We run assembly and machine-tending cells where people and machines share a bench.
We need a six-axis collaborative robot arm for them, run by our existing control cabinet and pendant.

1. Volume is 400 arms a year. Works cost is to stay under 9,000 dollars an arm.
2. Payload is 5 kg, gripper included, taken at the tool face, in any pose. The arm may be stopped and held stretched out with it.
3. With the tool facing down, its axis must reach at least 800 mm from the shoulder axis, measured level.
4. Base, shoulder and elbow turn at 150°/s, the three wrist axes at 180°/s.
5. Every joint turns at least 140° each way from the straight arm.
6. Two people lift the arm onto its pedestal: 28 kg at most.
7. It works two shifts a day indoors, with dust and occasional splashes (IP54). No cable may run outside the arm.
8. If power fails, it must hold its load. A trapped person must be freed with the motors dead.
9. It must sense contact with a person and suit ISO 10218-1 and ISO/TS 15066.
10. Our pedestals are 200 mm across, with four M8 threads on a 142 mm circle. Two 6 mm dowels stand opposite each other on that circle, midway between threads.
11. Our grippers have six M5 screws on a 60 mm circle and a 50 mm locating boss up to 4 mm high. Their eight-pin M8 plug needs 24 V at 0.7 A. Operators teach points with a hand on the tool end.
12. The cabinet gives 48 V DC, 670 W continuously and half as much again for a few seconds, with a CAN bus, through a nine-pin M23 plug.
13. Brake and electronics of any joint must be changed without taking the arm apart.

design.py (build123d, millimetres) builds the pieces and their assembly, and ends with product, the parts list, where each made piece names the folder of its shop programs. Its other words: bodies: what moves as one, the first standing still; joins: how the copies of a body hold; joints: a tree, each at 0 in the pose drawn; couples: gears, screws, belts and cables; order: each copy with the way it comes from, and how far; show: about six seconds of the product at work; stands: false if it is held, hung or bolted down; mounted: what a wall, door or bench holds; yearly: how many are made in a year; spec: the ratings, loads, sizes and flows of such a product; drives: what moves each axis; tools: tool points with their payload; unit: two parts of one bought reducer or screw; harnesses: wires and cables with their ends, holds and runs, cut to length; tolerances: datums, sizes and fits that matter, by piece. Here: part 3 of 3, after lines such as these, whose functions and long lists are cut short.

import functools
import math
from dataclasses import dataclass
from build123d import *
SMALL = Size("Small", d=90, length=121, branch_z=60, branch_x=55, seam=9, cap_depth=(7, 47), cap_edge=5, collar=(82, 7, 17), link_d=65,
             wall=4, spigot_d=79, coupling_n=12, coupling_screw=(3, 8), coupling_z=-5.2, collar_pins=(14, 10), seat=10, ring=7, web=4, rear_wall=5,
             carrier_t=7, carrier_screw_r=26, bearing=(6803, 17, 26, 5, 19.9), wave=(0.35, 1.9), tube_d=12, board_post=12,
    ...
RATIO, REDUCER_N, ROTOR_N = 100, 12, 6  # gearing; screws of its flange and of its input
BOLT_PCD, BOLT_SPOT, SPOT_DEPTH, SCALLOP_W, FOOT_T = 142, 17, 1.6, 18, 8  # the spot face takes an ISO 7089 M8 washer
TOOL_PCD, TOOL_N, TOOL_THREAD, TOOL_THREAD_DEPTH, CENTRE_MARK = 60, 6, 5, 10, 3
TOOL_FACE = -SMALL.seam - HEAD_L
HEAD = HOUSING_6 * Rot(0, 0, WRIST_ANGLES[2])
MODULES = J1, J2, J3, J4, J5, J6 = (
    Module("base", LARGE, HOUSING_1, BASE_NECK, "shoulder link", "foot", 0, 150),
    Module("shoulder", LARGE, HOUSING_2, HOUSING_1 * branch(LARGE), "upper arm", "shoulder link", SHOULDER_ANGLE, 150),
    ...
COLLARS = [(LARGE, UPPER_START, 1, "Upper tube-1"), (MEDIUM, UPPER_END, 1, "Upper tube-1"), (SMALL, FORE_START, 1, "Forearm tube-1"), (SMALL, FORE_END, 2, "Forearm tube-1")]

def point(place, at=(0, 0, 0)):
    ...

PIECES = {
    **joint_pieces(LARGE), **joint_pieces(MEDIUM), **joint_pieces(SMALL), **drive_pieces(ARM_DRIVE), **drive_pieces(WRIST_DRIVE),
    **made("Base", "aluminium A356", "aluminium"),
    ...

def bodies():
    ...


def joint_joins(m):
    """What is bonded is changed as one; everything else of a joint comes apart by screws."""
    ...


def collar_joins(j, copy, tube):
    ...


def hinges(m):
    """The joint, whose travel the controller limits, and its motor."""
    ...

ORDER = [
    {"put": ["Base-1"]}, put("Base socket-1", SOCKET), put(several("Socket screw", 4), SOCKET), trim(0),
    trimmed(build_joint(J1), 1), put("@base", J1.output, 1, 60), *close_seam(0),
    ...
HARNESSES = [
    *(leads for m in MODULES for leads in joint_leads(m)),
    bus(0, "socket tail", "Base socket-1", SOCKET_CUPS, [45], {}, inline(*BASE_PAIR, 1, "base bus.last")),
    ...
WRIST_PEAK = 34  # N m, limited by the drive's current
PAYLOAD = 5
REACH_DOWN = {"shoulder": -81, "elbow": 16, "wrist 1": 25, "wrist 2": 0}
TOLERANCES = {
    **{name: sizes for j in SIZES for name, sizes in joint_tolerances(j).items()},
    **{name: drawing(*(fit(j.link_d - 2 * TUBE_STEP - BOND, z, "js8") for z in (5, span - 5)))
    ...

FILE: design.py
product = {
    "name": "Six-axis collaborative robot arm, 5 kg",
    "yearly": 400,
    "pieces": PIECES,
    "bodies": bodies(),
    "joins": [*(join for m in MODULES for join in joint_joins(m)), ["Port cover-1", "Tool head-1", "press"],
              *(join for j, _, copy, tube in COLLARS for join in collar_joins(j, copy, tube))],
    "joints": [hinge for m in MODULES for hinge in hinges(m)],
    "couples": [{"follows": f"{m.name} rotor", "drive": m.name, "ratio": RATIO if m in (J1, J2) else -RATIO,
                 "between": [m.copy("reducer input"), m.copy("reducer output")], "unit": True} for m in MODULES],
    "drives": [{"joint": m.name, "by": [m.copy("motor stator"), m.copy("motor rotor")], "rated": m.size.reducer.rated,
                "peak": WRIST_PEAK if m.size is SMALL else m.size.reducer.peak, "speed": m.speed, "brake": True} for m in MODULES],
    "tools": [{"on": "Tool head-1", "at": point(HEAD, (0, 0, TOOL_FACE)), "payload_kg": PAYLOAD}],
    "order": ORDER,
    "harnesses": HARNESSES,
    "show": [{"move": {"base": -50, **REACH_DOWN}, "seconds": 1.6},
             {"move": {"base": 10, "shoulder": -60, "elbow": 30, "wrist 1": 60, "wrist 2": -50, "wrist 3": 90}, "seconds": 1.4},
             {"move": {"base": 75, **REACH_DOWN, "wrist 3": 180}, "seconds": 1.4},
             {"move": {m.name: 0 for m in MODULES}, "seconds": 1.6}],
    "tolerances": TOLERANCES,
    "stands": False,
    "mounted": ["Base-1"],
    "spec": {"grams": 22000, "volts": 48, "watts": 670, "mates": [["Tool head-1", f"PCD {TOOL_PCD}"], ["Base-1", f"PCD {BOLT_PCD}"]]},
}
